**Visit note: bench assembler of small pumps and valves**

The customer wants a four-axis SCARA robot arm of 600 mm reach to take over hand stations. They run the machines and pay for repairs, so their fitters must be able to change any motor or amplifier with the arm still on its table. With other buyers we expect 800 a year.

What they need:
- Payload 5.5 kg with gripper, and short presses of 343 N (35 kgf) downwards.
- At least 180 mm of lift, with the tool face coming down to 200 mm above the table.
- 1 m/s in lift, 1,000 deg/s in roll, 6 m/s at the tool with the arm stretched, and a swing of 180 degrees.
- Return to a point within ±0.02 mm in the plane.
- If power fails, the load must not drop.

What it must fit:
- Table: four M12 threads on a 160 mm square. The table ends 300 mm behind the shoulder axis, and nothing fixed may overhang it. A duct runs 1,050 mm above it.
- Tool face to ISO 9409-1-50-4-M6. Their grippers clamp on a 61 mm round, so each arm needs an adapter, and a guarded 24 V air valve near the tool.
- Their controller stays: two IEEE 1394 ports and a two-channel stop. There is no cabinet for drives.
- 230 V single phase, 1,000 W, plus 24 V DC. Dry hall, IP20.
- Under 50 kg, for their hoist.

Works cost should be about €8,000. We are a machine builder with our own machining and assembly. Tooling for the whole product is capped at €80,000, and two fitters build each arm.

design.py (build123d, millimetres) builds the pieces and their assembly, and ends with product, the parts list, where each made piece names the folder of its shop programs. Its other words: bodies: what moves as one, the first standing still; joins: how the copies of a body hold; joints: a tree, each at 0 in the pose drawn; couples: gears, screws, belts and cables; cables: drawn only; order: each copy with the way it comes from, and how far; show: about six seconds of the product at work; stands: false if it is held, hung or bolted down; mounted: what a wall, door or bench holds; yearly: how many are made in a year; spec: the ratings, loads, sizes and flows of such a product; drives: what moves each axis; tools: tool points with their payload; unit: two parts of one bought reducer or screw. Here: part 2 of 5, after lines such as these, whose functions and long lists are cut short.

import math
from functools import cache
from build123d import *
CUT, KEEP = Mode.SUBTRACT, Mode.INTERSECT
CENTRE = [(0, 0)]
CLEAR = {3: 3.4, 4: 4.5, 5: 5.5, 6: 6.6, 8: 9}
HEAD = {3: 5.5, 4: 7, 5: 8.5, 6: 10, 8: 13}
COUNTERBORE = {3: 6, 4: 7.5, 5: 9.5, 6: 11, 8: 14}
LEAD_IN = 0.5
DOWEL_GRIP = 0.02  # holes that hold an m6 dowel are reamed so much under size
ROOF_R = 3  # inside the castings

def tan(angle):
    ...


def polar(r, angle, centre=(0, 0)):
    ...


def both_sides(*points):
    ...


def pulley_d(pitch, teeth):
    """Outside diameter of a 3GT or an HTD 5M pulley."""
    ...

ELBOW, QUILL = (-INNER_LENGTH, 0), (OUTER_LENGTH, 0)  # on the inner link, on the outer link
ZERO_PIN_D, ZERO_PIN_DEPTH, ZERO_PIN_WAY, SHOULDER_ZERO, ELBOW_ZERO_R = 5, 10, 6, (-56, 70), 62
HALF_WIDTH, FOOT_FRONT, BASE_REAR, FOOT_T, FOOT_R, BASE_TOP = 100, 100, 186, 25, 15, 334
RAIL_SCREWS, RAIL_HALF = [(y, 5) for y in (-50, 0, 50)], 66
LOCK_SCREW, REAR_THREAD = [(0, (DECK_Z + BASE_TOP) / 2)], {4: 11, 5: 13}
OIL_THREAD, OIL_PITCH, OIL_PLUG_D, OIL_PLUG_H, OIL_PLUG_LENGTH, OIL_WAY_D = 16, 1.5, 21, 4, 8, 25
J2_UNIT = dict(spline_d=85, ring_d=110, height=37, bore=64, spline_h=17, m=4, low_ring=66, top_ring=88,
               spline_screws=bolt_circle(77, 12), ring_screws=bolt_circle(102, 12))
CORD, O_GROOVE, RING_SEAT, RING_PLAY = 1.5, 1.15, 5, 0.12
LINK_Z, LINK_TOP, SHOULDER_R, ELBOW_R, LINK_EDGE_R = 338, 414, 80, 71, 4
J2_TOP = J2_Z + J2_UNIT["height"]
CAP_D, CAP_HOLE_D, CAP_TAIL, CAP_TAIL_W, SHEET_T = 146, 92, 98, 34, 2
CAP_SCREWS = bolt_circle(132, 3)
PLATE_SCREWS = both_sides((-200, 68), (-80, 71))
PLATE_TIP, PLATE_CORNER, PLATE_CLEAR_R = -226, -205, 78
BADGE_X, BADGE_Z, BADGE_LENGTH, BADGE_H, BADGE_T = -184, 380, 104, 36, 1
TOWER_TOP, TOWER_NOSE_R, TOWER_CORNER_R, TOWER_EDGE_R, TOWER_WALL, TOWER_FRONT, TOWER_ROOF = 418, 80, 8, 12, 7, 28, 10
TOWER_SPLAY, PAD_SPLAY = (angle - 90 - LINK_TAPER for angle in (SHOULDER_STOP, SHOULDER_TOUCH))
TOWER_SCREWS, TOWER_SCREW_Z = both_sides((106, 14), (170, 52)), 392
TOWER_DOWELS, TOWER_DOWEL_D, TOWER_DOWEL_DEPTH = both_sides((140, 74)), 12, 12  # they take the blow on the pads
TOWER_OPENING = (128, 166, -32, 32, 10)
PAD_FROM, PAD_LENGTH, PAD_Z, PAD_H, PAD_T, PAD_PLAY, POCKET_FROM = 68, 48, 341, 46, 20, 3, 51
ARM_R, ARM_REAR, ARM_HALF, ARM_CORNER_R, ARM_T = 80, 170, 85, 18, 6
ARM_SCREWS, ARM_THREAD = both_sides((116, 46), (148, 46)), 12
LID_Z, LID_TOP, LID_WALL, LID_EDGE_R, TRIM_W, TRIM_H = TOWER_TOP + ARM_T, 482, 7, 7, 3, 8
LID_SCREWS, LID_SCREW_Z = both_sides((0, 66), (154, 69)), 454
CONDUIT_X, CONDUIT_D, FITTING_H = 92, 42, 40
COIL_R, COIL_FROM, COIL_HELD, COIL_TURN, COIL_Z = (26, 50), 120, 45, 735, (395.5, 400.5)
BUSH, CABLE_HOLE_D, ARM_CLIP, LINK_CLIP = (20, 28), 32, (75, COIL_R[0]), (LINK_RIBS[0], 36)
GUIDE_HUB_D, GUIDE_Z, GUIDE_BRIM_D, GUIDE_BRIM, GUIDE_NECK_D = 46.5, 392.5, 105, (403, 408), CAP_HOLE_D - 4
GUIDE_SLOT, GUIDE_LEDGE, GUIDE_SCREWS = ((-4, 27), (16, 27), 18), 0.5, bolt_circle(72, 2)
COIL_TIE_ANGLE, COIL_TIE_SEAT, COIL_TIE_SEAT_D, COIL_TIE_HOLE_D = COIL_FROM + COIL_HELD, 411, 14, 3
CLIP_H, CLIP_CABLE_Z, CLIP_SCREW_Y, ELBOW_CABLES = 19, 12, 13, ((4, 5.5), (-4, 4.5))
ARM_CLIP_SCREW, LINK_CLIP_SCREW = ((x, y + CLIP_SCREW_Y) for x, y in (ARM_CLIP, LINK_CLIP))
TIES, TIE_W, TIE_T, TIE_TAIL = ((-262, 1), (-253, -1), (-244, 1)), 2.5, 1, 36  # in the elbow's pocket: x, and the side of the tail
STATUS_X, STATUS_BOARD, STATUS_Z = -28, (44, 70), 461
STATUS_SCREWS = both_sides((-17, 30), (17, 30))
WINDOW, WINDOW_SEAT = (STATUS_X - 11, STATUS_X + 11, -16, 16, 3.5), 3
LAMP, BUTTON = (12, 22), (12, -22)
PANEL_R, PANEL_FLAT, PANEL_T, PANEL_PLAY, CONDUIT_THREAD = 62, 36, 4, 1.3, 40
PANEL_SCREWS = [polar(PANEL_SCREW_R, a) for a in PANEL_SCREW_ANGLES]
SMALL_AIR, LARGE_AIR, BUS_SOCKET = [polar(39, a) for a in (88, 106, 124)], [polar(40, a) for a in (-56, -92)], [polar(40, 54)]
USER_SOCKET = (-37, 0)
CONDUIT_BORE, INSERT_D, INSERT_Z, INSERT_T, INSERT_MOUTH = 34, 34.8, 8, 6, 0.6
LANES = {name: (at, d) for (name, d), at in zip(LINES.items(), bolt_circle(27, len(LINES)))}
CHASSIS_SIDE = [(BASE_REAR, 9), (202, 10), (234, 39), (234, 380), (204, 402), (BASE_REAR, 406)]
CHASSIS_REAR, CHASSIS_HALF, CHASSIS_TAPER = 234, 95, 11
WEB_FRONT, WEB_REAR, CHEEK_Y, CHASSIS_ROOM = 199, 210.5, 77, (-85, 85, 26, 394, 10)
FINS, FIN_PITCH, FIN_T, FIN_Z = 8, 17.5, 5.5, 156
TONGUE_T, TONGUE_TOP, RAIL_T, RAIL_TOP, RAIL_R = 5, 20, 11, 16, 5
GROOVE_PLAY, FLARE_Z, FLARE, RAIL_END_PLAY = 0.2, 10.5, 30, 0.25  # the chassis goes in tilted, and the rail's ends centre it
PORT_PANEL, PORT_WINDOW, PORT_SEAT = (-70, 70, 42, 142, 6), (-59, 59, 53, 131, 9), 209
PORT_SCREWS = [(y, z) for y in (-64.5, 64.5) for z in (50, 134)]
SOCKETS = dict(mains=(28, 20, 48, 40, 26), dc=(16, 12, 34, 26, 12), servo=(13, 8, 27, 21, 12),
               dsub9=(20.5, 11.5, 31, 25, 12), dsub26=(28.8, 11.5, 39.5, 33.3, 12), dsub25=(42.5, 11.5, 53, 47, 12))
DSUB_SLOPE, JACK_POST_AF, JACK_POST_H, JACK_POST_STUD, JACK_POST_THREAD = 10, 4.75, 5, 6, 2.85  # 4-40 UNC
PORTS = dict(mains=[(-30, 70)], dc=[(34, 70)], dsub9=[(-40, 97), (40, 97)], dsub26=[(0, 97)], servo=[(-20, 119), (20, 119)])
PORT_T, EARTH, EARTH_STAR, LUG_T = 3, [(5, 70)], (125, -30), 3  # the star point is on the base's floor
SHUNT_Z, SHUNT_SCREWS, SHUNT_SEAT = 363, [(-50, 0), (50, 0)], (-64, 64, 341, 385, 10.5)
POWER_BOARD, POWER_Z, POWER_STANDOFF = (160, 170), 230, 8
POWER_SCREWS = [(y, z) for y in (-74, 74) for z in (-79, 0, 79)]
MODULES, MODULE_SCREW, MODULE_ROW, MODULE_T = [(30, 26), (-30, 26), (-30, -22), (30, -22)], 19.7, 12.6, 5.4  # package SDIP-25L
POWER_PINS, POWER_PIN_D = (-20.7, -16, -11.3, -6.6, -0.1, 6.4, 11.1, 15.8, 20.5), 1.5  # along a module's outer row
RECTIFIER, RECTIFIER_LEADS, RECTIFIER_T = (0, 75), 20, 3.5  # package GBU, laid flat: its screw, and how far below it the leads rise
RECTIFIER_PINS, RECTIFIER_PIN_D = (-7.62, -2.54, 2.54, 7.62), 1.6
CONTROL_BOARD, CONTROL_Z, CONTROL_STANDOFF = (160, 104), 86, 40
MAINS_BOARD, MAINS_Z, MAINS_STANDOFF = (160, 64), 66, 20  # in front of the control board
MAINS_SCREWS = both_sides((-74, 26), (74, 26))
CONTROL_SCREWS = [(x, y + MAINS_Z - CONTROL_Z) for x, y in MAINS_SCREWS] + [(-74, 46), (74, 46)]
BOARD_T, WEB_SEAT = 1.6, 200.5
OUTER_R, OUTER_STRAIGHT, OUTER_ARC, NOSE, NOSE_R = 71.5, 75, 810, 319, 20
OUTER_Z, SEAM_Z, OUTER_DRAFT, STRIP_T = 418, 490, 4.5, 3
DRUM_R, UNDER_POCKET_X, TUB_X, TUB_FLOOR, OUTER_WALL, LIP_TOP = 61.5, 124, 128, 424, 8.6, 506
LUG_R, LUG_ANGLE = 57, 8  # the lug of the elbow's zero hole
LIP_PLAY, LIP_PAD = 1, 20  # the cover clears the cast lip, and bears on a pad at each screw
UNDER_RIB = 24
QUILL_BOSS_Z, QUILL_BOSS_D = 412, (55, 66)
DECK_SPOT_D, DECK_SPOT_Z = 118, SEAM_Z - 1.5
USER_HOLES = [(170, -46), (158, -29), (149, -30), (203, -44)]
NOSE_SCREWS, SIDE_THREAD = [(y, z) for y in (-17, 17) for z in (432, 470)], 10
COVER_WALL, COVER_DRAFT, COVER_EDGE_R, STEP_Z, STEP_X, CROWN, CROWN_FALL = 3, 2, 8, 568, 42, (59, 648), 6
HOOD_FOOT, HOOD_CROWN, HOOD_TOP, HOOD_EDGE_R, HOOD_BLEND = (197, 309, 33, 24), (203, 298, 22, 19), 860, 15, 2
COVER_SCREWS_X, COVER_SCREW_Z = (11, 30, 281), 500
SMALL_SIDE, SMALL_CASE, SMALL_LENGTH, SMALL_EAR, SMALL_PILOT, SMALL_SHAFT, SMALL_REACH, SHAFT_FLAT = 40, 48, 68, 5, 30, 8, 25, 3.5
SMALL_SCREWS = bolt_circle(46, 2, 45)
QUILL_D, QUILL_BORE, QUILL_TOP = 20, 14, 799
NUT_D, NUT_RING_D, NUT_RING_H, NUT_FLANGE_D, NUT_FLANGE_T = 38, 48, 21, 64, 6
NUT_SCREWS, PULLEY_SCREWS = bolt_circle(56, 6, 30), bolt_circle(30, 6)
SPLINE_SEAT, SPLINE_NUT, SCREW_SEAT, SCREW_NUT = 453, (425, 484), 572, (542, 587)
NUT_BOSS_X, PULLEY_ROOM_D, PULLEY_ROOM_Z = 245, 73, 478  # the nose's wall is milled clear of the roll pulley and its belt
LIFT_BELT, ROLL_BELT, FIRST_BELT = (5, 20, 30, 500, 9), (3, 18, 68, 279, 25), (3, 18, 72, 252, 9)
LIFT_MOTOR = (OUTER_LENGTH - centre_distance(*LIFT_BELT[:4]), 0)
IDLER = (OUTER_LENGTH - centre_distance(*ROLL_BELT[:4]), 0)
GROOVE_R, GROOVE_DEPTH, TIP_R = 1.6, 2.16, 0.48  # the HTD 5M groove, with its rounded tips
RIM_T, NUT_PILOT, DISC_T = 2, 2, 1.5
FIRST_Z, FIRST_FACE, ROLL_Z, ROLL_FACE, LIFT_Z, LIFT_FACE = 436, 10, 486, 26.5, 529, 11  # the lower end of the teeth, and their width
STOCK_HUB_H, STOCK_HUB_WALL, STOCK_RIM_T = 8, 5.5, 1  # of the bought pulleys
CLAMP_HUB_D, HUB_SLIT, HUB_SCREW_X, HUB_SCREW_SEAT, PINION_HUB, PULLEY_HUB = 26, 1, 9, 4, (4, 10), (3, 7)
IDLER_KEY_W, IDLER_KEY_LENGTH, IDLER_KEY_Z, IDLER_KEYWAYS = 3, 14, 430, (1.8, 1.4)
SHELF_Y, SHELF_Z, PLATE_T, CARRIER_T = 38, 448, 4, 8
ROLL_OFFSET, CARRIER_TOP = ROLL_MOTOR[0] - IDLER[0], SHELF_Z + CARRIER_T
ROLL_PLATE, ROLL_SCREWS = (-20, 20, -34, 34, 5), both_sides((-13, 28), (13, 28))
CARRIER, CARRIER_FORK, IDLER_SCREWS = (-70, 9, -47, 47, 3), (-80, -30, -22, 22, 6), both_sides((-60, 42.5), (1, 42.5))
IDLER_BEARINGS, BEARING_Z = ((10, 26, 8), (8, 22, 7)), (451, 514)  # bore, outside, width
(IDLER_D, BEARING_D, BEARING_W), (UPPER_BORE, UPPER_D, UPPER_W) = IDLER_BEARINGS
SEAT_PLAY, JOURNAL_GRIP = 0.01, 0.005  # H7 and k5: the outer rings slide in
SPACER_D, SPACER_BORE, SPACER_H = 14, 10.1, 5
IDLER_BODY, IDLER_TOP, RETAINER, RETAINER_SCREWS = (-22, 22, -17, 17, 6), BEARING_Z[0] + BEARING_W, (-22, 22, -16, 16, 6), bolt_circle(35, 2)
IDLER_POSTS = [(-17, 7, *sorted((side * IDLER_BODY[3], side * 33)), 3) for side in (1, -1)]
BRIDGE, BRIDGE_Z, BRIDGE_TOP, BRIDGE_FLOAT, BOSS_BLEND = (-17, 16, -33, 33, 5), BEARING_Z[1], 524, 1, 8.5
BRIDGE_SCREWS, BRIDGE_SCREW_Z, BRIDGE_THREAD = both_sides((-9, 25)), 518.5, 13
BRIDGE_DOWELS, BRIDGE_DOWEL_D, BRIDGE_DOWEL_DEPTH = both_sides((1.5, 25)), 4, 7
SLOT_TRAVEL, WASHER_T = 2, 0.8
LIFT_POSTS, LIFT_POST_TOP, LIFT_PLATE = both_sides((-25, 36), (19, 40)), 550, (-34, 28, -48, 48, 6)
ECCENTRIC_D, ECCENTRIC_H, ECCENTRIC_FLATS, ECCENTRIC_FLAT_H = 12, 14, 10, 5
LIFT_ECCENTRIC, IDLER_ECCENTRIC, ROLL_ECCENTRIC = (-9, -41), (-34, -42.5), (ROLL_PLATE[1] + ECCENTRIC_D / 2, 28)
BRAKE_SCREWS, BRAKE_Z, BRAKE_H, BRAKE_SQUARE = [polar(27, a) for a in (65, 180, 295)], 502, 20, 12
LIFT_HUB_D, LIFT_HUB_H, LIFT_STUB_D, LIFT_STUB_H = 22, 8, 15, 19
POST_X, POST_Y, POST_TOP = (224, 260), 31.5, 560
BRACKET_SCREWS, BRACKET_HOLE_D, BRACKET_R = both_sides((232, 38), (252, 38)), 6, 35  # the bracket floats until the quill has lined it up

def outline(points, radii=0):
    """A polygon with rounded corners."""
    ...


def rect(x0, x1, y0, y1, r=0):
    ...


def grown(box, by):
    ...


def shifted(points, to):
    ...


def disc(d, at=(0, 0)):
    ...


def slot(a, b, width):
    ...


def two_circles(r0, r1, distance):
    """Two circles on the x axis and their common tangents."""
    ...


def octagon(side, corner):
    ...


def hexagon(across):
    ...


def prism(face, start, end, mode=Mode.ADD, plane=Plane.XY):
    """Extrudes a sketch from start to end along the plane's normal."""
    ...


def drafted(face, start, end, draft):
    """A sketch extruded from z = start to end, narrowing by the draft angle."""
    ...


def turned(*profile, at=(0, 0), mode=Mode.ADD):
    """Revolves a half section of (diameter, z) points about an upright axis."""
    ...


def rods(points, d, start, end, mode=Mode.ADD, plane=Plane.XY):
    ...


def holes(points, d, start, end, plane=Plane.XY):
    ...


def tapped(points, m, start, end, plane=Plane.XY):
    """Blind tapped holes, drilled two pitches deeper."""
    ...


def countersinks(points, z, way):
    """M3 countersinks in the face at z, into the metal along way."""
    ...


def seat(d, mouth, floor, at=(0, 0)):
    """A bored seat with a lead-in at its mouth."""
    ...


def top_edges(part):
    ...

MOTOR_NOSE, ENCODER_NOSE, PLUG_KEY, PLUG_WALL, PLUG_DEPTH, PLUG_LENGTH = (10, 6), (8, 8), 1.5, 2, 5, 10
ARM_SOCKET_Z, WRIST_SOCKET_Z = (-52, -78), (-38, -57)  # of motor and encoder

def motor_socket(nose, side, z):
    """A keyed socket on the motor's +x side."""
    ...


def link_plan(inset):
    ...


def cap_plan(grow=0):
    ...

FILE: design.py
def make_link_plate():
    with BuildPart() as part:
        prism(link_plan(0.5), 0, SHEET_T)
        prism(outline([(PLATE_TIP, 0), (PLATE_CORNER, -SHOULDER_R), (-45, -SHOULDER_R), (-45, SHOULDER_R), (PLATE_CORNER, SHOULDER_R)], [12, 0, 0, 0, 0]), 0, SHEET_T, KEEP)
        holes(CENTRE, 2 * PLATE_CLEAR_R, 0, SHEET_T)
        holes([SHOULDER_ZERO], ZERO_PIN_WAY, 0, SHEET_T)
        holes(PLATE_SCREWS, CLEAR[3], 0, SHEET_T)
        countersinks(PLATE_SCREWS, 0, 1)
    return part.part


def make_shoulder_cap():
    with BuildPart() as part:
        prism(cap_plan(), 0, SHEET_T)
        holes(CENTRE, CAP_HOLE_D, 0, SHEET_T)
        holes(CAP_SCREWS, CLEAR[3], 0, SHEET_T)
        countersinks(CAP_SCREWS, SHEET_T, -1)
    return part.part


def make_cable_tie():
    """Round the elbow's motor cable, which runs along z."""
    (_, d0), (_, d1), apart = *ELBOW_CABLES, ARM_SOCKET_Z[1] - ARM_SOCKET_Z[0]
    with BuildPart() as part:
        prism(two_circles(d0 / 2 + TIE_T, d1 / 2 + TIE_T, apart), -TIE_W / 2, TIE_W / 2)
        prism(rect(apart / 2 - 2.5, apart / 2 + 2.5, 0, d0 / 2 + 4.5), -TIE_W, TIE_W)
        prism(rect(apart / 2 - TIE_T / 2, apart / 2 + TIE_T / 2, 0, TIE_TAIL), -TIE_W / 2, TIE_W / 2)
        prism(two_circles(d0 / 2, d1 / 2, apart), -TIE_W, TIE_W, CUT)
    return part.part


def make_badge():
    reach = (BADGE_LENGTH - BADGE_H) / 2
    with BuildPart() as part:
        prism(slot((-reach, 0), (reach, 0), BADGE_H), 0, BADGE_T)
    return part.part


# ================================================================ tower and cable arm
def tower_plan(front=0, inset=0):
    """With the thickness of its front wall and of the others, the room inside."""
    nose, half, rear = (SHOULDER_R + front) / math.cos(math.radians(TOWER_SPLAY)), HALF_WIDTH - inset, BASE_REAR - 0.5 - inset
    side = [(nose + half * tan(TOWER_SPLAY), half), (rear, half)]
    corner, heel = TOWER_CORNER_R, 4 + inset / 2
    return outline([(nose, 0), *[(x, -y) for x, y in side], *side[::-1]], [TOWER_NOSE_R, corner, heel, heel, corner])


def tower_room():
    roof = TOWER_TOP - TOWER_ROOF
    with BuildPart() as part:
        add(drafted(tower_plan(TOWER_FRONT, TOWER_WALL), BASE_TOP, roof, 1.5))
        fillet(top_edges(part), ROOF_R)
        bosses = [slot((x, y), (x + 25, y), 22) for x, y in TOWER_SCREWS[2:]] + [slot((x, y), (x, 1.4 * y), 28) for x, y in TOWER_DOWELS]
        add([drafted(face, roof, BASE_TOP, 1.5) for face in bosses], mode=CUT)
    return part.part


def pad_pocket(side):
    """Its floor leans like the link's side."""
    plan = rect(SHOULDER_R - 10, SHOULDER_R + PAD_T, *sorted((side * POCKET_FROM, side * (PAD_FROM + PAD_LENGTH + PAD_PLAY + 1))), PAD_PLAY)
    return drafted(Rot(0, 0, -side * PAD_SPLAY) * plan, BASE_TOP, PAD_Z + PAD_H + PAD_PLAY, 1)


def tower_casting(stock=0):
    """As cast; it parts at its lower rim."""
    top = TOWER_TOP + stock
    with BuildPart() as part:
        add(drafted(tower_plan(), BASE_TOP, top, 1))
        half = HALF_WIDTH - (TOWER_TOP - TOWER_EDGE_R - BASE_TOP) * tan(1)
        for side in (1, -1):  # the shoulders slope in to the cable arm
            slope = [(side * (half + 2), TOWER_TOP - TOWER_EDGE_R - 2), (side * (half + 2), top + 2), (side * (half - TOWER_EDGE_R - stock - 2), top + 2)]
            prism(outline(slope), SHOULDER_R, BASE_REAR, CUT, Plane.YZ)
        add([tower_room(), pad_pocket(1), pad_pocket(-1)], mode=CUT)
    return part.part


def make_tower():
    with BuildPart() as part:
        add(tower_casting())
        prism(rect(*TOWER_OPENING), TOWER_TOP - TOWER_ROOF, TOWER_TOP, CUT)
        holes(TOWER_SCREWS, CLEAR[8], BASE_TOP, TOWER_TOP)
        holes(TOWER_SCREWS, COUNTERBORE[8], TOWER_SCREW_Z, TOWER_TOP)
        holes(TOWER_DOWELS, TOWER_DOWEL_D - DOWEL_GRIP, BASE_TOP, BASE_TOP + TOWER_DOWEL_DEPTH)
        tapped(ARM_SCREWS, 6, TOWER_TOP, TOWER_TOP - ARM_THREAD)
    return part.part


def make_stop_pad():
    with BuildPart() as part:
        prism(rect(-PAD_LENGTH / 2, PAD_LENGTH / 2, -PAD_H / 2, PAD_H / 2, 4), 0, PAD_T)
    return part.part


def arm_plan(inset):
    corner = (ARM_REAR - ARM_CORNER_R, ARM_HALF - ARM_CORNER_R)
    normal = math.degrees(math.atan2(corner[1], corner[0]) + math.acos((ARM_R - ARM_CORNER_R) / math.hypot(*corner)))
    with BuildSketch() as sketch:
        with BuildLine():
            Line(polar(ARM_R - inset, normal), polar(ARM_CORNER_R - inset, normal, corner))
            CenterArc(corner, ARM_CORNER_R - inset, 0, normal)
            mirror(about=Plane.XZ)
            Line((ARM_REAR - inset, corner[1]), (ARM_REAR - inset, -corner[1]))
            CenterArc((0, 0), ARM_R - inset, normal, 360 - 2 * normal)
        make_face()
    return sketch.face()


def make_cable_arm():
    with BuildPart() as part:
        prism(arm_plan(0), 0, ARM_T)
        prism(rect(*TOWER_OPENING), 0, ARM_T, CUT)
        holes([BUSH], CABLE_HOLE_D, 0, ARM_T)
        holes(CENTRE, OIL_WAY_D, 0, ARM_T)  # the way to the shoulder's oil plug
        holes(GUIDE_SCREWS, CLEAR[4], 0, ARM_T)
        holes(ARM_SCREWS, CLEAR[6], 0, ARM_T)
        holes(LID_SCREWS, 5, 0, ARM_T)
        holes([ARM_CLIP_SCREW], 4, 0, ARM_T)
    return part.part


COIL_TIE_R = (GUIDE_HUB_D / 2 - TIE_T, GUIDE_HUB_D / 2 + ELBOW_CABLES[0][1] + TIE_T)  # the outsides of the tie's two legs
COIL_TIE_HOLES = [polar(r, COIL_TIE_ANGLE) for r in (COIL_TIE_R[0] + TIE_T / 2, COIL_TIE_R[1] - TIE_T / 2)]
COIL_TIE_AT = polar(sum(COIL_TIE_R) / 2, COIL_TIE_ANGLE)


def make_cable_guide():
    low, high = GUIDE_BRIM
    with BuildPart() as part:
        turned((OIL_WAY_D, GUIDE_Z), (GUIDE_HUB_D - 2, GUIDE_Z), (GUIDE_HUB_D, GUIDE_Z + 1), (GUIDE_HUB_D, low), (GUIDE_BRIM_D - 4, low), (GUIDE_BRIM_D, low + 2),
               (GUIDE_BRIM_D, high), (GUIDE_NECK_D, high), (GUIDE_NECK_D, TOWER_TOP), (OIL_WAY_D, TOWER_TOP))
        prism(slot(*GUIDE_SLOT), low - GUIDE_LEDGE, TOWER_TOP, CUT)
        holes([COIL_TIE_AT], COIL_TIE_SEAT_D, COIL_TIE_SEAT, TOWER_TOP)
        holes(COIL_TIE_HOLES, COIL_TIE_HOLE_D, GUIDE_Z, TOWER_TOP)
        holes(GUIDE_SCREWS, 4, low, TOWER_TOP)
    return part.part


def make_coil_tie():
    """Down through the guide and round both cables; x points away from the shoulder's axis."""
    (near, far), bottom = COIL_TIE_R, COIL_Z[0] - ELBOW_CABLES[0][1] / 2
    with BuildPart() as part:
        prism(outline([(near, bottom - TIE_T), (far, bottom - TIE_T), (far, COIL_TIE_SEAT + TIE_T), (near, COIL_TIE_SEAT + TIE_T)], [3, 3, 1, 1]), -TIE_W / 2, TIE_W / 2, plane=Plane.XZ)
        prism(rect(near + 1.5, far - 1.5, COIL_TIE_SEAT, COIL_TIE_SEAT + 4.5), -TIE_W, TIE_W, plane=Plane.XZ)
        prism(outline([(near + TIE_T, bottom), (far - TIE_T, bottom), (far - TIE_T, COIL_TIE_SEAT), (near + TIE_T, COIL_TIE_SEAT)], [2, 2, 0, 0]), -TIE_W, TIE_W, CUT, Plane.XZ)
    return part.part


def make_cable_bush():
    d = CABLE_HOLE_D + 0.04
    with BuildPart() as part:
        turned((d - 3, 0), (d, 0), (d, ARM_T), (d + 4, ARM_T), (d + 4, ARM_T + 1.5), (d - 2, ARM_T + 1.5), (d - 5, ARM_T - 1), (d - 5, 1))
    return part.part


def make_cable_clip():
    with BuildPart() as part:
        prism(rect(-6, 6, -9, CLIP_SCREW_Y + 6, 2), 0, CLIP_H)
        for y, d in ELBOW_CABLES:
            holes([(y, CLIP_CABLE_Z)], d, -6, 6, Plane.YZ)
        holes([(0, CLIP_SCREW_Y)], CLEAR[4], 0, CLIP_H)
    return part.part


def make_arm_trim():
    with BuildPart() as part:
        prism(arm_plan(0), 0, TRIM_H)
        prism(arm_plan(TRIM_W), 0, TRIM_H, CUT)
    return part.part


def panel_plan(r, flat, corner=6):
    with BuildSketch() as sketch:
        Circle(r)
        add(rect(flat, r, -r, r), mode=CUT)
        fillet(sketch.vertices().filter_by(lambda v: abs(v.X - flat) < 0.01), corner)
    return sketch.face()


def lid_opening():
    return Pos(CONDUIT_X, 0) * panel_plan(48.5, PANEL_FLAT - 4, 9)


def lid_room():
    roof = LID_TOP - LID_WALL
    with BuildPart() as part:
        add(drafted(arm_plan(LID_WALL), LID_Z, roof, 1.5))
        fillet(top_edges(part), ROOF_R)
        for x, y in LID_SCREWS:
            add(drafted(slot((x, y), (x + (15 if x else 0), y * 1.25), 17), roof, LID_Z, 1.5), mode=CUT)
        for point in shifted(STATUS_SCREWS, (STATUS_X, 0)):
            add(drafted(disc(9, point), roof, STATUS_Z + BOARD_T, 2), mode=CUT)
    return part.part


def lid_casting():
    """As cast; it parts at its lower rim."""
    with BuildPart() as part:
        add(drafted(arm_plan(0), LID_Z, LID_TOP, 1))
        fillet(top_edges(part), LID_EDGE_R)
        add(lid_room(), mode=CUT)
    return part.part


def make_arm_lid():
    roof = LID_TOP - LID_WALL
    with BuildPart() as rebate:
        prism(arm_plan(-1), LID_Z, LID_Z + TRIM_H)
        prism(arm_plan(TRIM_W), LID_Z, LID_Z + TRIM_H, CUT)
    with BuildPart() as part:
        add(lid_casting())
        add(rebate.part, mode=CUT)
        holes(LID_SCREWS, CLEAR[5], LID_Z, LID_TOP)
        holes(LID_SCREWS, COUNTERBORE[5], LID_SCREW_Z, LID_TOP)
        prism(lid_opening(), roof, LID_TOP, CUT)
        holes(shifted(PANEL_SCREWS, (CONDUIT_X, 0)), 4, roof, LID_TOP)
        prism(rect(*WINDOW), roof, LID_TOP, CUT)
        prism(rect(*grown(WINDOW, WINDOW_SEAT)), LID_TOP - SHEET_T, LID_TOP, CUT)
        holes([LAMP, BUTTON], 12, roof, LID_TOP)
        tapped(shifted(STATUS_SCREWS, (STATUS_X, 0)), 3, STATUS_Z + BOARD_T, STATUS_Z + BOARD_T + 8)
    return part.part


def make_window():
    with BuildPart() as part:
        prism(rect(*grown(WINDOW, WINDOW_SEAT - 0.2)), 0, SHEET_T)
    return part.part


def make_board(size, screws):
    with BuildPart() as part:
        prism(rect(-size[0] / 2, size[0] / 2, -size[1] / 2, size[1] / 2), 0, BOARD_T)
        holes(screws, 3.2, 0, BOARD_T)
    return part.part


def make_status_board():
    return make_board(STATUS_BOARD, STATUS_SCREWS)


def make_lamp():
    with BuildPart() as part:
        turned((0, -16), (12, -16), (12, 0), (16, 0), (16, 2), (13, 2), (13, 7), (11, 9.5), (7, 11), (0, 11.5))
    return part.part


def make_button():
    with BuildPart() as part:
        turned((0, -18), (12, -18), (12, 0), (16, 0), (15, 2), (10, 2), (10, 4), (0, 4))
    return part.part


def socket_screws(kind):
    return [(side * SOCKETS[kind][3] / 2, 0) for side in (1, -1)]


def socket_plan(kind, inset=0):
    w, h = SOCKETS[kind][0] / 2 - inset, SOCKETS[kind][1] / 2 - inset
    if "dsub" not in kind:
        return rect(-w, w, -h, h, 1.5)
    r = 2.5 - inset
    wide = w - r + r / tan((90 - DSUB_SLOPE) / 2)
    narrow = wide - 2 * h * tan(DSUB_SLOPE)
    return outline([(-wide, h), (-narrow, -h), (narrow, -h), (wide, h)], r)


def socket_cutout(kind, at, turn=0):
    return Pos(*at) * Rot(0, 0, turn) * socket_plan(kind)


USER_SOCKET_SCREWS = [(USER_SOCKET[0], x) for x, _ in socket_screws("dsub25")]


def make_user_panel():
    """At each end of the conduit: 24 user wires, the fieldbus and five air lines."""
    with BuildPart() as part:
        prism(panel_plan(PANEL_R, PANEL_FLAT), 0, PANEL_T)
        holes(CENTRE, CONDUIT_THREAD + 0.5, 0, PANEL_T)
        prism(socket_cutout("dsub25", USER_SOCKET, 90), 0, PANEL_T, CUT)
        holes(PANEL_SCREWS, CLEAR[4], 0, PANEL_T)
        holes(USER_SOCKET_SCREWS, 3, 0, PANEL_T)
        holes(SMALL_AIR, 8, 0, PANEL_T)
        holes(LARGE_AIR, 10, 0, PANEL_T)
        holes(BUS_SOCKET, 12, 0, PANEL_T)
    return part.part


def make_socket(kind):
    """A flanged panel socket; z = 0 is the panel's face."""
    _, h, length, _, depth = SOCKETS[kind]
    with BuildPart() as part:
        prism(rect(-length / 2, length / 2, -h / 2 - 0.5, h / 2 + 0.5, 1.5), 0, 1)
        prism(socket_plan(kind, 0.6), -depth, 0)
        prism(socket_plan(kind, 1.5), 1, 6)
        prism(socket_plan(kind, 2), 1, 6, CUT)
        holes(socket_screws(kind), 3.2, 0, 1)
    return part.part


def make_jack_post():
    """Holds a D-sub socket, and takes the screw of its plug."""
    with BuildPart() as part:
        prism(hexagon(JACK_POST_AF), 0, JACK_POST_H)
        rods(CENTRE, 3, -JACK_POST_STUD, 0)
        holes(CENTRE, JACK_POST_THREAD, JACK_POST_H, 1)
    return part.part


def make_bulkhead(thread, across, bore):
    """A screw-in union or socket; z = 0 is the panel's face."""
    with BuildPart() as part:
        prism(hexagon(across), 0, 4)
        rods(CENTRE, across - 0.5, 4, 12)
        rods(CENTRE, thread, -12, 0)
        holes(CENTRE, bore, -12, 12)
    return part.part


def make_conduit_fitting():
    with BuildPart() as part:
        prism(hexagon(48), 0, 8)
        turned((0, -12), (CONDUIT_THREAD, -12), (CONDUIT_THREAD, 0), (47, 0), (47, 8), (51, 10), (51, FITTING_H - 4), (47, FITTING_H), (0, FITTING_H))
        holes(CENTRE, CONDUIT_BORE, -12, FITTING_H)
        holes(CENTRE, CONDUIT_D + 1, INSERT_Z + INSERT_T, FITTING_H)
    return part.part


def make_cable_insert():
    """Grips the lines where they enter the conduit."""
    with BuildPart() as part:
        rods(CENTRE, INSERT_D, 0, INSERT_T)
        for at, d in LANES.values():
            holes([at], d, 0, INSERT_T)
            prism(slot(at, (2 * at[0], 2 * at[1]), INSERT_MOUTH * d), 0, INSERT_T, CUT)
    return part.part


def make_conduit_nut():
    with BuildPart() as part:
        prism(hexagon(46), -6, 0)
        holes(CENTRE, CONDUIT_THREAD, -6, 0)
    return part.part


# ================================================================ amplifier chassis
def upright(solid):
    """Turns a solid drawn in y, z and along x into place."""
    return Plane.YZ.location * solid


def chassis_room():
    with BuildPart() as part:
        add(drafted(rect(*CHASSIS_ROOM), BASE_REAR, WEB_FRONT, 3))
        fillet(top_edges(part), ROOF_R)
        add(drafted(disc(18, LOCK_SCREW[0]), WEB_FRONT, BASE_REAR, 3), mode=CUT)
    return upright(part.part)


def chassis_casting():
    """As cast; it parts at the face that lies on the base."""
    with BuildPart() as fins:
        add(drafted(rect(-CHEEK_Y - 1, CHEEK_Y + 1, -20, 430), CHASSIS_REAR + 1, WEB_REAR, 2))
        for k in range(FINS):
            y = (k - (FINS - 1) / 2) * FIN_PITCH
            add(drafted(slot((y, FIN_Z), (y, 440), FIN_T), WEB_REAR, CHASSIS_REAR + 1, 1.5), mode=CUT)
    with BuildPart() as part:
        prism(outline(CHASSIS_SIDE), -CHASSIS_HALF, CHASSIS_HALF, plane=Plane.XZ)
        plan = both_sides((BASE_REAR, CHASSIS_HALF)) + both_sides((CHASSIS_REAR, CHASSIS_HALF - CHASSIS_TAPER))[::-1]
        prism(outline(plan), 0, TOWER_TOP, KEEP)
        add([upright(fins.part), chassis_room()], mode=CUT)
    return part.part


POWER_POSTS, CONTROL_POSTS = shifted(POWER_SCREWS, (0, POWER_Z)), shifted(CONTROL_SCREWS, (0, CONTROL_Z))
MODULE_ACCESS, ACCESS_D = [(x, y + side * MODULE_SCREW) for x, y in MODULES for side in (1, -1)], 6  # the screws pass through the board
MODULE_SCREWS = shifted(MODULE_ACCESS, (0, POWER_Z))
WEB_THREADS = POWER_POSTS + CONTROL_POSTS + MODULE_SCREWS + shifted([RECTIFIER], (0, POWER_Z)) + shifted(SHUNT_SCREWS, (0, SHUNT_Z))
WEB_FIELD, RAIL_NOTCH = (-81, 81, 32, 315, 10.5), (-RAIL_HALF - RAIL_END_PLAY, RAIL_HALF + RAIL_END_PLAY, -20, TONGUE_TOP, 5.5)


def make_chassis():
    with BuildPart() as part:
        add(chassis_casting())
        prism(rect(*WEB_FIELD), BASE_REAR, WEB_SEAT, CUT, Plane.YZ)
        prism(rect(*SHUNT_SEAT), BASE_REAR, WEB_SEAT, CUT, Plane.YZ)
        prism(rect(*PORT_WINDOW), BASE_REAR, CHASSIS_REAR, CUT, Plane.YZ)
        prism(rect(*grown(PORT_PANEL, 2.5)), PORT_SEAT, CHASSIS_REAR, CUT, Plane.YZ)
        prism(rect(*RAIL_NOTCH), BASE_REAR + TONGUE_T, CHASSIS_REAR, CUT, Plane.YZ)
        tapped(WEB_THREADS, 3, WEB_SEAT, WEB_SEAT + 6, Plane.YZ)
        holes(PORT_SCREWS, 4, WEB_SEAT, PORT_SEAT, Plane.YZ)
        holes(LOCK_SCREW, CLEAR[5], BASE_REAR, WEB_REAR, Plane.YZ)
        holes(LOCK_SCREW, COUNTERBORE[5], WEB_REAR - 4, CHASSIS_REAR, Plane.YZ)
    return part.part


def rail_plan():
    return outline([(-RAIL_HALF, 1), (RAIL_HALF, 1), (RAIL_HALF, RAIL_TOP), (-RAIL_HALF, RAIL_TOP)], [0, 0, RAIL_R, RAIL_R])


def make_chassis_rail():
    """The groove in which the chassis stands; z = 0 lies on the base, y is the height."""
    floor, width = CHASSIS_SIDE[0][1], TONGUE_T + GROOVE_PLAY
    groove = [(floor, 0), (RAIL_TOP, 0), (RAIL_TOP, width + (RAIL_TOP - FLARE_Z) * tan(FLARE)), (FLARE_Z, width), (floor, width)]
    with BuildPart() as part:
        prism(rail_plan(), 0, RAIL_T)
        prism(outline(groove), -RAIL_HALF, RAIL_HALF, CUT, Plane.YZ)
        holes(RAIL_SCREWS, CLEAR[4], 0, RAIL_T)
    return part.part


def port_screws(*kinds):
    return [p for kind in kinds for at in PORTS[kind] for p in shifted(socket_screws(kind), at)]


def make_port_panel():
    with BuildPart() as part:
        prism(rect(*PORT_PANEL), 0, PORT_T)
        for kind, places in PORTS.items():
            for at in places:
                prism(socket_cutout(kind, at), 0, PORT_T, CUT)
        holes(PORT_SCREWS, CLEAR[4], 0, PORT_T)
        holes(port_screws(*PORTS), 3, 0, PORT_T)
        holes(EARTH, 4, 0, PORT_T)
    return part.part

def make_power_board():
    with BuildPart() as part:
        add(make_board(POWER_BOARD, POWER_SCREWS))
        holes([*MODULE_ACCESS, RECTIFIER], ACCESS_D, 0, BOARD_T)
        for x, y in MODULES:
            side = math.copysign(1, x)
            holes([(x + side * MODULE_ROW, y + side * along) for along in POWER_PINS], POWER_PIN_D, 0, BOARD_T)
        holes(shifted([(x, -RECTIFIER_LEADS) for x in RECTIFIER_PINS], RECTIFIER), RECTIFIER_PIN_D, 0, BOARD_T)
    return part.part


def make_control_board():
    return make_board(CONTROL_BOARD, CONTROL_SCREWS)


def make_mains_board():
    return make_board(MAINS_BOARD, MAINS_SCREWS)


def make_power_module():
    """A three-phase bridge with its gate drivers; z = 0 is its cooling face, and each row of pins is one strip."""
    with BuildPart() as part:
        prism(rect(-11, 11, -22.2, 22.2, 1), 0, MODULE_T)
        for x in (-MODULE_ROW, MODULE_ROW):
            prism(rect(x - 0.3, x + 0.3, -21, 21), 3, POWER_STANDOFF)
        prism(rect(-MODULE_ROW, MODULE_ROW, -21, 21), 3, 3.5)
        holes(both_sides((0, MODULE_SCREW)), 3.5, 0, MODULE_T)
    return part.part


def make_rectifier():
    """z = 0 is its cooling face, and its screw is at the origin."""
    with BuildPart() as part:
        prism(rect(-11, 11, -14.5, 4), 0, RECTIFIER_T)
        for x in RECTIFIER_PINS:
            prism(rect(x - 0.6, x + 0.6, -RECTIFIER_LEADS, -14.5), 2, 2.5)
            prism(rect(x - 0.6, x + 0.6, -RECTIFIER_LEADS - 0.25, -RECTIFIER_LEADS + 0.25), 2, POWER_STANDOFF + BOARD_T + 1)
        holes(CENTRE, 3.5, 0, RECTIFIER_T)
    return part.part


def make_shunt():
    """Burns off what the motors feed back as they brake; z = 0 is its cooling face."""
    with BuildPart() as part:
        prism(rect(-55, 55, -18, 18, 2), 0, 3.5)
        prism(rect(-45, 45, -18, 18, 2), 0, 12)
        holes(SHUNT_SCREWS, CLEAR[3], 0, 3.5)
    return part.part


def make_standoff(m, length):
    """Hexagonal, with a stud below z = 0 and a tapped hole on top."""
    with BuildPart() as part:
        prism(hexagon(HEAD[m]), 0, length)
        rods(CENTRE, m, -m - 2, 0)
        holes(CENTRE, m, length, length - min(3 * m, length - 2))
    return part.part


# ================================================================ outer link
def outer_plan(inset):
    centre = (OUTER_STRAIGHT, OUTER_R - OUTER_ARC)
    turn = math.degrees(math.acos((NOSE - NOSE_R - OUTER_STRAIGHT) / (OUTER_ARC - NOSE_R)))
    corner, r = polar(OUTER_ARC - NOSE_R, turn, centre), OUTER_R - inset
    with BuildSketch() as sketch:
        with BuildLine():
            Line((0, r), (OUTER_STRAIGHT, r))
            CenterArc(centre, OUTER_ARC - inset, turn, 90 - turn)
            CenterArc(corner, NOSE_R - inset, 0, turn)
            mirror(about=Plane.XZ)
            Line((NOSE - inset, corner[1]), (NOSE - inset, -corner[1]))
            CenterArc((0, 0), r, 90, 180)
        make_face()
    return sketch.face()


def cover_screw_places():
    """On the cover's outside, square to it."""
    inset, places = (COVER_SCREW_Z - SEAM_Z - STRIP_T) * tan(COVER_DRAFT), []
    for x in COVER_SCREWS_X:
        swing = math.asin(max(x - OUTER_STRAIGHT, 0) / (OUTER_ARC - inset))
        y = OUTER_R - OUTER_ARC + (OUTER_ARC - inset) * math.cos(swing)
        for side in (1, -1):
            places.append(Plane((x, side * y, COVER_SCREW_Z), z_dir=(math.sin(swing), side * math.cos(swing), tan(COVER_DRAFT))))
    return places


def nose_screw_places():
    return [Plane((NOSE - (SEAM_Z - z) * tan(OUTER_DRAFT), y, z), z_dir=(1, 0, -tan(OUTER_DRAFT))) for y, z in NOSE_SCREWS]


def outer_underside():
    """The drum round the elbow reducer with its lug, and the ribbed pocket before it."""
    roof = J2_TOP - RING_SEAT
    with BuildSketch() as pocket:
        add(outer_plan(11))
        add(rect(20, UNDER_POCKET_X, -OUTER_R, OUTER_R), mode=KEEP)
        add(disc(2 * DRUM_R + 11), mode=CUT)
        fillet(pocket.vertices().filter_by(lambda v: v.X > UNDER_POCKET_X - 1), 12)
        fillet(pocket.vertices().group_by(Axis.X)[0], 4)
    with BuildPart() as lug:
        add(drafted(outline([(0, 0), polar(75, -LUG_ANGLE), polar(75, LUG_ANGLE)]), roof, OUTER_Z, 1.2))
        add(drafted(disc(2 * LUG_R), OUTER_Z, roof, 1.5), mode=CUT)
    with BuildPart() as part:
        add(drafted(disc(2 * DRUM_R), OUTER_Z, roof, 1.5))
        add(lug.part, mode=CUT)
        add(drafted(pocket.face(), OUTER_Z, SEAM_Z - OUTER_WALL, 1.5))
        for angle in (UNDER_RIB, -UNDER_RIB):
            add(drafted(slot(polar(DRUM_R + 5, angle), polar(150, angle), 7.5), SEAM_Z - OUTER_WALL, OUTER_Z + 8, 1.5), mode=CUT)
    return part.part


def bracket_posts(top):
    return [drafted(rect(*POST_X, *sorted((side * POST_Y, side * 80)), 5), TUB_FLOOR + 15, top, 1) for side in (1, -1)]


def outer_tub(stock):
    """The room for the belts, with shelves along its sides and the boss of the spline nut."""
    with BuildPart() as part:
        add(drafted(outer_plan(OUTER_WALL), SEAM_Z, TUB_FLOOR, OUTER_DRAFT))
        add(drafted(rect(TUB_X, NOSE + 20, -OUTER_R, OUTER_R), SEAM_Z, TUB_FLOOR, 1.5), mode=KEEP)
        add(drafted(outer_plan(OUTER_WALL - (LIP_TOP + 1 - SEAM_Z) * tan(1.5)), LIP_TOP + 1, SEAM_Z, 1.5))
        for side in (1, -1):
            add(drafted(rect(TUB_X - 9, NOSE, *sorted((side * (SHELF_Y - 0.5), side * 80))), TUB_FLOOR, SHELF_Z + 2, 1.5), mode=CUT)
        add(drafted(rect(NUT_BOSS_X, NOSE + 20, -OUTER_R, OUTER_R), TUB_FLOOR, SPLINE_SEAT + 2, 1.5), mode=CUT)
        add(bracket_posts(POST_TOP + stock), mode=CUT)
    return part.part


def outer_casting(stock=0):
    """As cast; it parts at the seam."""
    with BuildPart() as keep:
        prism(outer_plan(0), SEAM_Z, LIP_TOP)
        add(bracket_posts(POST_TOP + stock))
        add(drafted(outer_plan(COVER_WALL + LIP_PLAY), SEAM_Z, POST_TOP + stock, COVER_DRAFT), mode=KEEP)
    with BuildPart() as pads:
        add([drafted(rect(x - LIP_PAD / 2, x + LIP_PAD / 2, -OUTER_R, OUTER_R), SEAM_Z, LIP_TOP, 1.5) for x in COVER_SCREWS_X])
        add(drafted(outer_plan(COVER_WALL + 0.05), SEAM_Z, LIP_TOP, COVER_DRAFT + 0.2), mode=KEEP)
    with BuildPart() as part:
        add(drafted(outer_plan(0), SEAM_Z, OUTER_Z, OUTER_DRAFT))
        fillet(part.edges().group_by(Axis.Z)[0], 2)
        turned((0, QUILL_BOSS_Z), (QUILL_BOSS_D[0], QUILL_BOSS_Z), (QUILL_BOSS_D[1], OUTER_Z), (0, OUTER_Z), at=QUILL)
        add([keep.part, pads.part])
        add(outer_tub(stock), mode=CUT)
        add(outer_underside(), mode=CUT)
        posts = [disc(15, point) for point in LIFT_POSTS] + [slot(LIFT_POSTS[1], LIFT_ECCENTRIC, 14)]
        for face in posts:
            add(drafted(Pos(*LIFT_MOTOR) * face, SEAM_Z, LIFT_POST_TOP + stock, 1.2))
    return part.part


NUT_SPOT_D = NUT_FLANGE_D + 2
SHELF_THREADS, POST_THREADS = shifted([*IDLER_SCREWS, IDLER_ECCENTRIC], IDLER), shifted([*LIFT_POSTS, LIFT_ECCENTRIC], LIFT_MOTOR)


def shelf_seat():
    return outline(both_sides((TUB_X + 2.5, 54)) + both_sides((POST_X[0] - 2, 48))[::-1], 10.5)


def make_outer_link():
    with BuildPart() as part:
        add(outer_casting())
        # Elbow
        holes(CENTRE, J2_UNIT["ring_d"] + RING_PLAY, J2_TOP - RING_SEAT, J2_TOP)  # the lead-in is on the reducer
        holes([(ELBOW_ZERO_R, 0)], ZERO_PIN_D, OUTER_Z, OUTER_Z + ZERO_PIN_DEPTH)
        holes(CENTRE, DECK_SPOT_D, DECK_SPOT_Z, SEAM_Z)
        holes(CENTRE, OIL_THREAD, J2_TOP, SEAM_Z)
        holes(J2_UNIT["ring_screws"], CLEAR[4], J2_TOP, SEAM_Z)
        holes(PANEL_SCREWS, 4, J2_TOP, SEAM_Z)
        # Seats of the roll drive, the lift drive and the nuts
        prism(shelf_seat(), SHELF_Z, SEAM_Z, CUT)
        tapped(SHELF_THREADS, 4, SHELF_Z, SHELF_Z - 10)
        tapped(POST_THREADS, 4, LIFT_POST_TOP, LIFT_POST_TOP - 10)
        holes([QUILL], PULLEY_ROOM_D, PULLEY_ROOM_Z, LIP_TOP)
        holes([QUILL], NUT_SPOT_D, SPLINE_SEAT, PULLEY_ROOM_Z)
        seat(NUT_RING_D, SPLINE_SEAT, QUILL_BOSS_Z, QUILL)
        tapped(shifted(NUT_SCREWS, QUILL), 4, SPLINE_SEAT, SPLINE_SEAT - 12)
        tapped(BRACKET_SCREWS, 5, POST_TOP, POST_TOP - 10)
        # Holes for the user's fixtures, and for the cover
        for point in USER_HOLES:
            tapped([point], 4, OUTER_Z, OUTER_Z + 8)
        for plane in nose_screw_places() + cover_screw_places():
            tapped(CENTRE, 4, 1, -SIDE_THREAD, plane)
    return part.part


def make_seam_strip():
    with BuildPart() as part:
        prism(outer_plan(0), 0, STRIP_T)
        prism(outer_plan(COVER_WALL), 0, STRIP_T, CUT)
    return part.part


def cover_body(wall=0, below=0):
    """The cover as a solid; with a wall, the room in it, which reaches below the rim."""
    rim, far = SEAM_Z + STRIP_T, NOSE + 20
    crown = (CROWN[0] + wall, CROWN[1] - wall)
    side = [(-90, STEP_Z - wall), (STEP_X + wall, STEP_Z - wall), crown, (far, crown[1] - (far - crown[0]) * tan(CROWN_FALL)), (far, 700), (-90, 700)]
    with BuildPart() as hood:
        sections = [(CROWN[1] - 40, HOOD_FOOT), (HOOD_TOP - wall, HOOD_CROWN)]
        loft([Pos(0, 0, z) * rect(*grown((x0, x1, -half, half, r), -wall)) for z, (x0, x1, half, r) in sections], ruled=True)
        fillet(top_edges(hood), HOOD_EDGE_R - wall)
    with BuildPart() as part:
        add(drafted(outer_plan(wall - below * tan(COVER_DRAFT)), rim - below, CROWN[1] + 10, COVER_DRAFT))
        prism(outline(side, [0, 4 + wall, 20 - wall, 0, 0, 0]), -100, 100, CUT, Plane.XZ)
        upper = [e for e in part.edges() if e.bounding_box().min.Z > STEP_Z - 10]
        fillet([e for e in upper if abs(e.position_at(0.5).Y) > 1 or not -50 < e.position_at(0.5).X < 300], COVER_EDGE_R - wall)
        add(hood.part)
        fillet([e for e in part.edges(Select.NEW) if e.is_interior], HOOD_BLEND + wall)
    return part.part


def cover_opening():
    """Wider than the user panel, so that the cover lifts off with the harness in place."""
    return drafted(panel_plan(PANEL_R + PANEL_PLAY, PANEL_FLAT + PANEL_PLAY, 6 + PANEL_PLAY), STEP_Z + 1, STEP_Z - COVER_WALL - 2, 3)


def make_outer_cover():
    with BuildPart() as part:
        add(cover_body())
        add([cover_body(COVER_WALL, 1), cover_opening()], mode=CUT)
        for plane in cover_screw_places():
            holes(CENTRE, CLEAR[4], 1, -COVER_WALL - 1, plane)
    return part.part


# ================================================================ lift and roll drives
def make_wrist_motor():
    """z = 0 is the flange's face, and the shaft points up."""
    with BuildPart() as part:
        prism(octagon(SMALL_SIDE, 1.5), -SMALL_EAR, 0)
        prism(octagon(SMALL_SIDE, 13), -SMALL_CASE, -SMALL_EAR)
        rods(CENTRE, SMALL_PILOT - 0.02, 0, 2.5)
        turned((0, 2.5), (SMALL_SHAFT + 0.06, 2.5), (SMALL_SHAFT + 0.06, -9), (22, -9), (22, -40), (SMALL_SHAFT + 0.06, -40), (SMALL_SHAFT + 0.06, -SMALL_CASE),
               (0, -SMALL_CASE), mode=CUT)
        holes(SMALL_SCREWS, CLEAR[4], -SMALL_EAR, 0)
        motor_socket(MOTOR_NOSE, SMALL_SIDE, WRIST_SOCKET_Z[0])
    return part.part


def make_wrist_encoder():
    with BuildPart() as part:
        prism(octagon(SMALL_SIDE - 1, 12.5), -SMALL_LENGTH, -SMALL_CASE)
        chamfer(part.edges().group_by(Axis.Z)[0], 1)
        holes(CENTRE, 26, -SMALL_CASE, -SMALL_CASE - 11)
        motor_socket(ENCODER_NOSE, SMALL_SIDE - 1, WRIST_SOCKET_Z[1])
    return part.part


def make_wrist_rotor():
    d = SMALL_SHAFT - 0.02
    with BuildPart() as part:
        turned((0, SMALL_REACH), (d - 1, SMALL_REACH), (d, SMALL_REACH - LEAD_IN), (d, -9.1), (21, -9.1), (21, -39.9), (d, -39.9), (d, -53), (23, -53), (23, -55), (0, -55))
        prism(rect(SHAFT_FLAT, SMALL_SHAFT, -SMALL_SHAFT, SMALL_SHAFT), 5, SMALL_REACH, CUT)
    return part.part


def slots(points):
    """For M4 screws, along the belt."""
    return [slot((x - SLOT_TRAVEL, y), (x + SLOT_TRAVEL, y), CLEAR[4]) for x, y in points]


def motor_plate(plan, screws):
    prism(rect(*plan), 0, PLATE_T)
    holes(CENTRE, SMALL_PILOT + 0.3, 0, PLATE_T)
    holes(SMALL_SCREWS, 4, 0, PLATE_T)
    for face in slots(screws):
        prism(face, 0, PLATE_T, CUT)


def make_roll_plate():
    with BuildPart() as part:
        motor_plate(ROLL_PLATE, ROLL_SCREWS)
    return part.part


def make_lift_plate():
    with BuildPart() as part:
        motor_plate(LIFT_PLATE, LIFT_POSTS)
        holes(BRAKE_SCREWS, 3, 0, PLATE_T)
        prism(eccentric_notch(LIFT_ECCENTRIC), 0, PLATE_T, CUT)
    return part.part


def eccentric_notch(at):
    """In a sliding piece's edge; the eccentric bears on its rear wall."""
    r = ECCENTRIC_D / 2
    return rect(at[0] - r, at[0] + r + 2 * SLOT_TRAVEL + 1, -60, at[1] + r, 3.5)


def make_eccentric():
    """Its screw is at the origin, and its throw is the slots' travel."""
    flats = rect(-ECCENTRIC_FLATS / 2, ECCENTRIC_FLATS / 2, -ECCENTRIC_D, ECCENTRIC_D)
    with BuildPart() as part:
        rods([(0, -SLOT_TRAVEL)], ECCENTRIC_D, 0, ECCENTRIC_H)
        prism(disc(3 * ECCENTRIC_D) - flats, ECCENTRIC_H - ECCENTRIC_FLAT_H, ECCENTRIC_H, CUT)
        holes(CENTRE, CLEAR[4], 0, ECCENTRIC_H)
    return part.part


def teeth_plan(teeth):
    """An HTD 5M wheel."""
    r = pulley_d(5, teeth) / 2
    with BuildSketch() as sketch:
        Circle(r)
        with PolarLocations(r - GROOVE_DEPTH + GROOVE_R, teeth):
            Circle(GROOVE_R, mode=CUT)
        fillet(sketch.vertices().filter_by(lambda v: math.hypot(v.X, v.Y) > r - 0.01), TIP_R)
    return sketch.face()


def rim_d(teeth):
    return round(pulley_d(5, teeth) + 4.4)


def make_lift_pinion():
    """On the J3 motor; z = 0 is the lower end of the teeth, and the square below drives the brake's disc."""
    teeth, top = LIFT_BELT[1], LIFT_FACE + LIFT_HUB_H
    with BuildPart() as part:
        turned((0, -RIM_T - LIFT_STUB_H), (LIFT_STUB_D - 2, -RIM_T - LIFT_STUB_H), (LIFT_STUB_D, 1 - RIM_T - LIFT_STUB_H), (LIFT_STUB_D, -RIM_T), (0, -RIM_T))
        prism(octagon(BRAKE_SQUARE - 0.06, 0.1), -RIM_T - LIFT_STUB_H, 0, KEEP)
        rods(CENTRE, rim_d(teeth), -RIM_T, 0)
        prism(teeth_plan(teeth), 0, LIFT_FACE)
        rods(CENTRE, LIFT_HUB_D, LIFT_FACE, top)
        holes(CENTRE, SMALL_SHAFT, -RIM_T - LIFT_STUB_H, top)
        holes([(0, LIFT_FACE + LIFT_HUB_H / 2)], 4, 0, LIFT_HUB_D, Plane.YZ)
    return part.part


def make_lift_pulley():
    """Under the screw nut; z = 0 is the lower end of the teeth."""
    teeth, top = LIFT_BELT[2], LIFT_FACE + RIM_T + NUT_PILOT
    with BuildPart() as part:
        prism(teeth_plan(teeth), 0, LIFT_FACE)
        rods(CENTRE, rim_d(teeth), LIFT_FACE, top)
        seat(NUT_D, top, top - NUT_PILOT)
        holes(CENTRE, QUILL_D + 2, 0, top)
        holes(PULLEY_SCREWS, CLEAR[4], 0, top)
    return part.part


def make_lift_flange():
    """Screwed under the lift pulley, once the belt is on."""
    return make_pulley_flange(rim_d(LIFT_BELT[2]))


def make_roll_flange():
    """Screwed on top of the roll pulley, once the belt is on."""
    return make_pulley_flange(stock_rim_d(ROLL_BELT[2]))


def make_pulley_flange(d):
    with BuildPart() as part:
        rods(CENTRE, d, 0, DISC_T)
        holes(CENTRE, QUILL_D + 2, 0, DISC_T)
        holes(PULLEY_SCREWS, CLEAR[4], 0, DISC_T)
    return part.part


def stock_teeth(teeth):
    """A bought 3GT wheel; its grooves are drawn as arcs."""
    r = pulley_d(3, teeth) / 2
    with BuildSketch() as sketch:
        Circle(r)
        with PolarLocations(r - 0.25, teeth):
            Circle(0.9, mode=CUT)
    return sketch.face()


def stock_rim_d(teeth):
    return round(pulley_d(3, teeth) + 3.4)


def make_roll_pulley():
    """On top of the spline nut; z = 0 is the lower end of the teeth."""
    teeth, foot = ROLL_BELT[2], SPLINE_NUT[1] - NUT_PILOT - ROLL_Z
    with BuildPart() as part:
        prism(stock_teeth(teeth), 0, ROLL_FACE)
        rods(CENTRE, stock_rim_d(teeth), foot, 0)
        seat(NUT_D, foot, foot + NUT_PILOT)
        holes(CENTRE, QUILL_D + 2, foot, ROLL_FACE)
        holes(PULLEY_SCREWS, CLEAR[4], foot, ROLL_FACE)
    return part.part


PINION_SET_Z = FIRST_FACE + (STOCK_HUB_H + STOCK_RIM_T) / 2


def make_roll_pinion():
    """On the J4 motor, with two flanges and a set screw in the hub above; z = 0 is the lower end of the teeth."""
    teeth, top = FIRST_BELT[1], FIRST_FACE + STOCK_HUB_H
    with BuildPart() as part:
        prism(stock_teeth(teeth), 0, FIRST_FACE)
        rods(CENTRE, SMALL_SHAFT + 2 * STOCK_HUB_WALL, FIRST_FACE, top)
        for z in (-STOCK_RIM_T, FIRST_FACE):
            rods(CENTRE, stock_rim_d(teeth), z, z + STOCK_RIM_T)
        holes(CENTRE, SMALL_SHAFT, -STOCK_RIM_T, top)
        holes([(0, PINION_SET_Z)], 4, 0, SMALL_SHAFT / 2 + STOCK_HUB_WALL, Plane.YZ)
    return part.part


def hub_foot(hub):
    return -STOCK_RIM_T - HUB_SLIT - hub[1]


def hub_screw(hub):
    """In the plane XZ."""
    return (HUB_SCREW_X, hub_foot(hub) + hub[1] / 2)


def clamp_pulley(teeth, face, hub):
    """With a flange and a clamp hub below the teeth, whose lower end is z = 0. A second slit frees the jaws from the wheel."""
    m, foot = hub[0], hub_foot(hub)
    prism(stock_teeth(teeth), 0, face)
    rods(CENTRE, stock_rim_d(teeth), -STOCK_RIM_T, 0)
    rods(CENTRE, CLAMP_HUB_D, foot, -STOCK_RIM_T)
    holes(CENTRE, IDLER_D, foot, face)
    prism(rect(0, CLAMP_HUB_D, -HUB_SLIT / 2, HUB_SLIT / 2), foot, -STOCK_RIM_T, CUT)
    prism(rect(0, CLAMP_HUB_D, -CLAMP_HUB_D, CLAMP_HUB_D), -STOCK_RIM_T - HUB_SLIT, -STOCK_RIM_T, CUT)
    holes([hub_screw(hub)], COUNTERBORE[m], HUB_SCREW_SEAT, CLAMP_HUB_D, Plane.XZ)
    holes([hub_screw(hub)], CLEAR[m], 0, CLAMP_HUB_D, Plane.XZ)
    holes([hub_screw(hub)], m, -CLAMP_HUB_D, 0, Plane.XZ)


def make_idler_pinion():
    with BuildPart() as part:
        clamp_pulley(ROLL_BELT[1], ROLL_FACE, PINION_HUB)
    return part.part


def make_idler_pulley():
    with BuildPart() as part:
        clamp_pulley(FIRST_BELT[2], FIRST_FACE, PULLEY_HUB)
        prism(rect(-IDLER_D / 2 - IDLER_KEYWAYS[1], 0, -IDLER_KEY_W / 2, IDLER_KEY_W / 2), hub_foot(PULLEY_HUB), FIRST_FACE, CUT)
    return part.part


IDLER_ENDS, IDLER_COLLAR = (FIRST_Z + hub_foot(PULLEY_HUB), BEARING_Z[1] + UPPER_W), (IDLER_TOP, ROLL_Z + hub_foot(PINION_HUB))
SPACER_Z, JOURNAL_D, UPPER_JOURNAL_D = BEARING_Z[0] - SPACER_H, IDLER_D + JOURNAL_GRIP, UPPER_BORE + JOURNAL_GRIP
STUB_D, IDLER_KEY_X = IDLER_D - 0.02, IDLER_KEYWAYS[0] - IDLER_D / 2  # the pulleys slide on; the floor of the keyway


def idler_key_plan(width=IDLER_KEY_W):
    return slot((0, IDLER_KEY_Z + IDLER_KEY_W / 2), (0, IDLER_KEY_Z + IDLER_KEY_LENGTH - IDLER_KEY_W / 2), width)


def make_idler_shaft():
    (bottom, top), (low, high) = IDLER_ENDS, IDLER_COLLAR
    with BuildPart() as part:
        turned((0, bottom), (STUB_D - 1, bottom), (STUB_D, bottom + LEAD_IN), (STUB_D, SPACER_Z), (JOURNAL_D, SPACER_Z), (JOURNAL_D, low), (SPACER_D, low),
               (SPACER_D, high), (STUB_D, high), (STUB_D, BEARING_Z[1]), (UPPER_JOURNAL_D, BEARING_Z[1]), (UPPER_JOURNAL_D, top - LEAD_IN), (UPPER_BORE - 1, top), (0, top))
        prism(idler_key_plan(IDLER_KEY_W - 0.02), IDLER_KEY_X, -IDLER_D, CUT, Plane.YZ)  # P9
    return part.part


def make_idler_key():
    with BuildPart() as part:
        prism(idler_key_plan(), IDLER_KEY_X, IDLER_KEY_X - IDLER_KEY_W, plane=Plane.YZ)
    return part.part


CARRIER_THREADS = shifted([*ROLL_SCREWS, ROLL_ECCENTRIC], (ROLL_OFFSET, 0))


def idler_plan():
    with BuildSketch() as sketch:
        add([rect(*CARRIER), idler_boss()])
        fillet(sketch.vertices().filter_by(lambda v: abs(v.X - CARRIER[1]) < 0.01 and abs(v.Y) < 30), 3.5)
        add([rect(*CARRIER_FORK), eccentric_notch(IDLER_ECCENTRIC)], mode=CUT)
    return sketch.face()


def idler_boss():
    """Round the lower bearing, and out to the posts."""
    with BuildSketch() as sketch:
        add([rect(*IDLER_BODY), rect(*IDLER_POSTS[0][:2], IDLER_POSTS[1][2], *IDLER_POSTS[0][3:])])
        offset(amount=BOSS_BLEND)
        offset(amount=-BOSS_BLEND)
    return sketch.face()


def make_idler_housing():
    with BuildPart() as part:
        prism(idler_plan(), SHELF_Z, CARRIER_TOP)
        prism(idler_boss(), SHELF_Z, IDLER_TOP)
        for post in IDLER_POSTS:
            prism(rect(*post), SHELF_Z, BRIDGE_Z)
        seat(BEARING_D + SEAT_PLAY, IDLER_TOP, BEARING_Z[0])
        holes(CENTRE, BEARING_D - 4, SHELF_Z, IDLER_TOP)
        holes(RETAINER_SCREWS, 3, SHELF_Z, IDLER_TOP)
        tapped(BRIDGE_SCREWS, 5, BRIDGE_Z, BRIDGE_Z - BRIDGE_THREAD)
        holes(BRIDGE_DOWELS, BRIDGE_DOWEL_D - DOWEL_GRIP, BRIDGE_Z, BRIDGE_Z - BRIDGE_DOWEL_DEPTH)
        holes(CARRIER_THREADS, 4, SHELF_Z, CARRIER_TOP)
        for face in slots(IDLER_SCREWS):
            prism(face, SHELF_Z, IDLER_TOP, CUT)
    return part.part
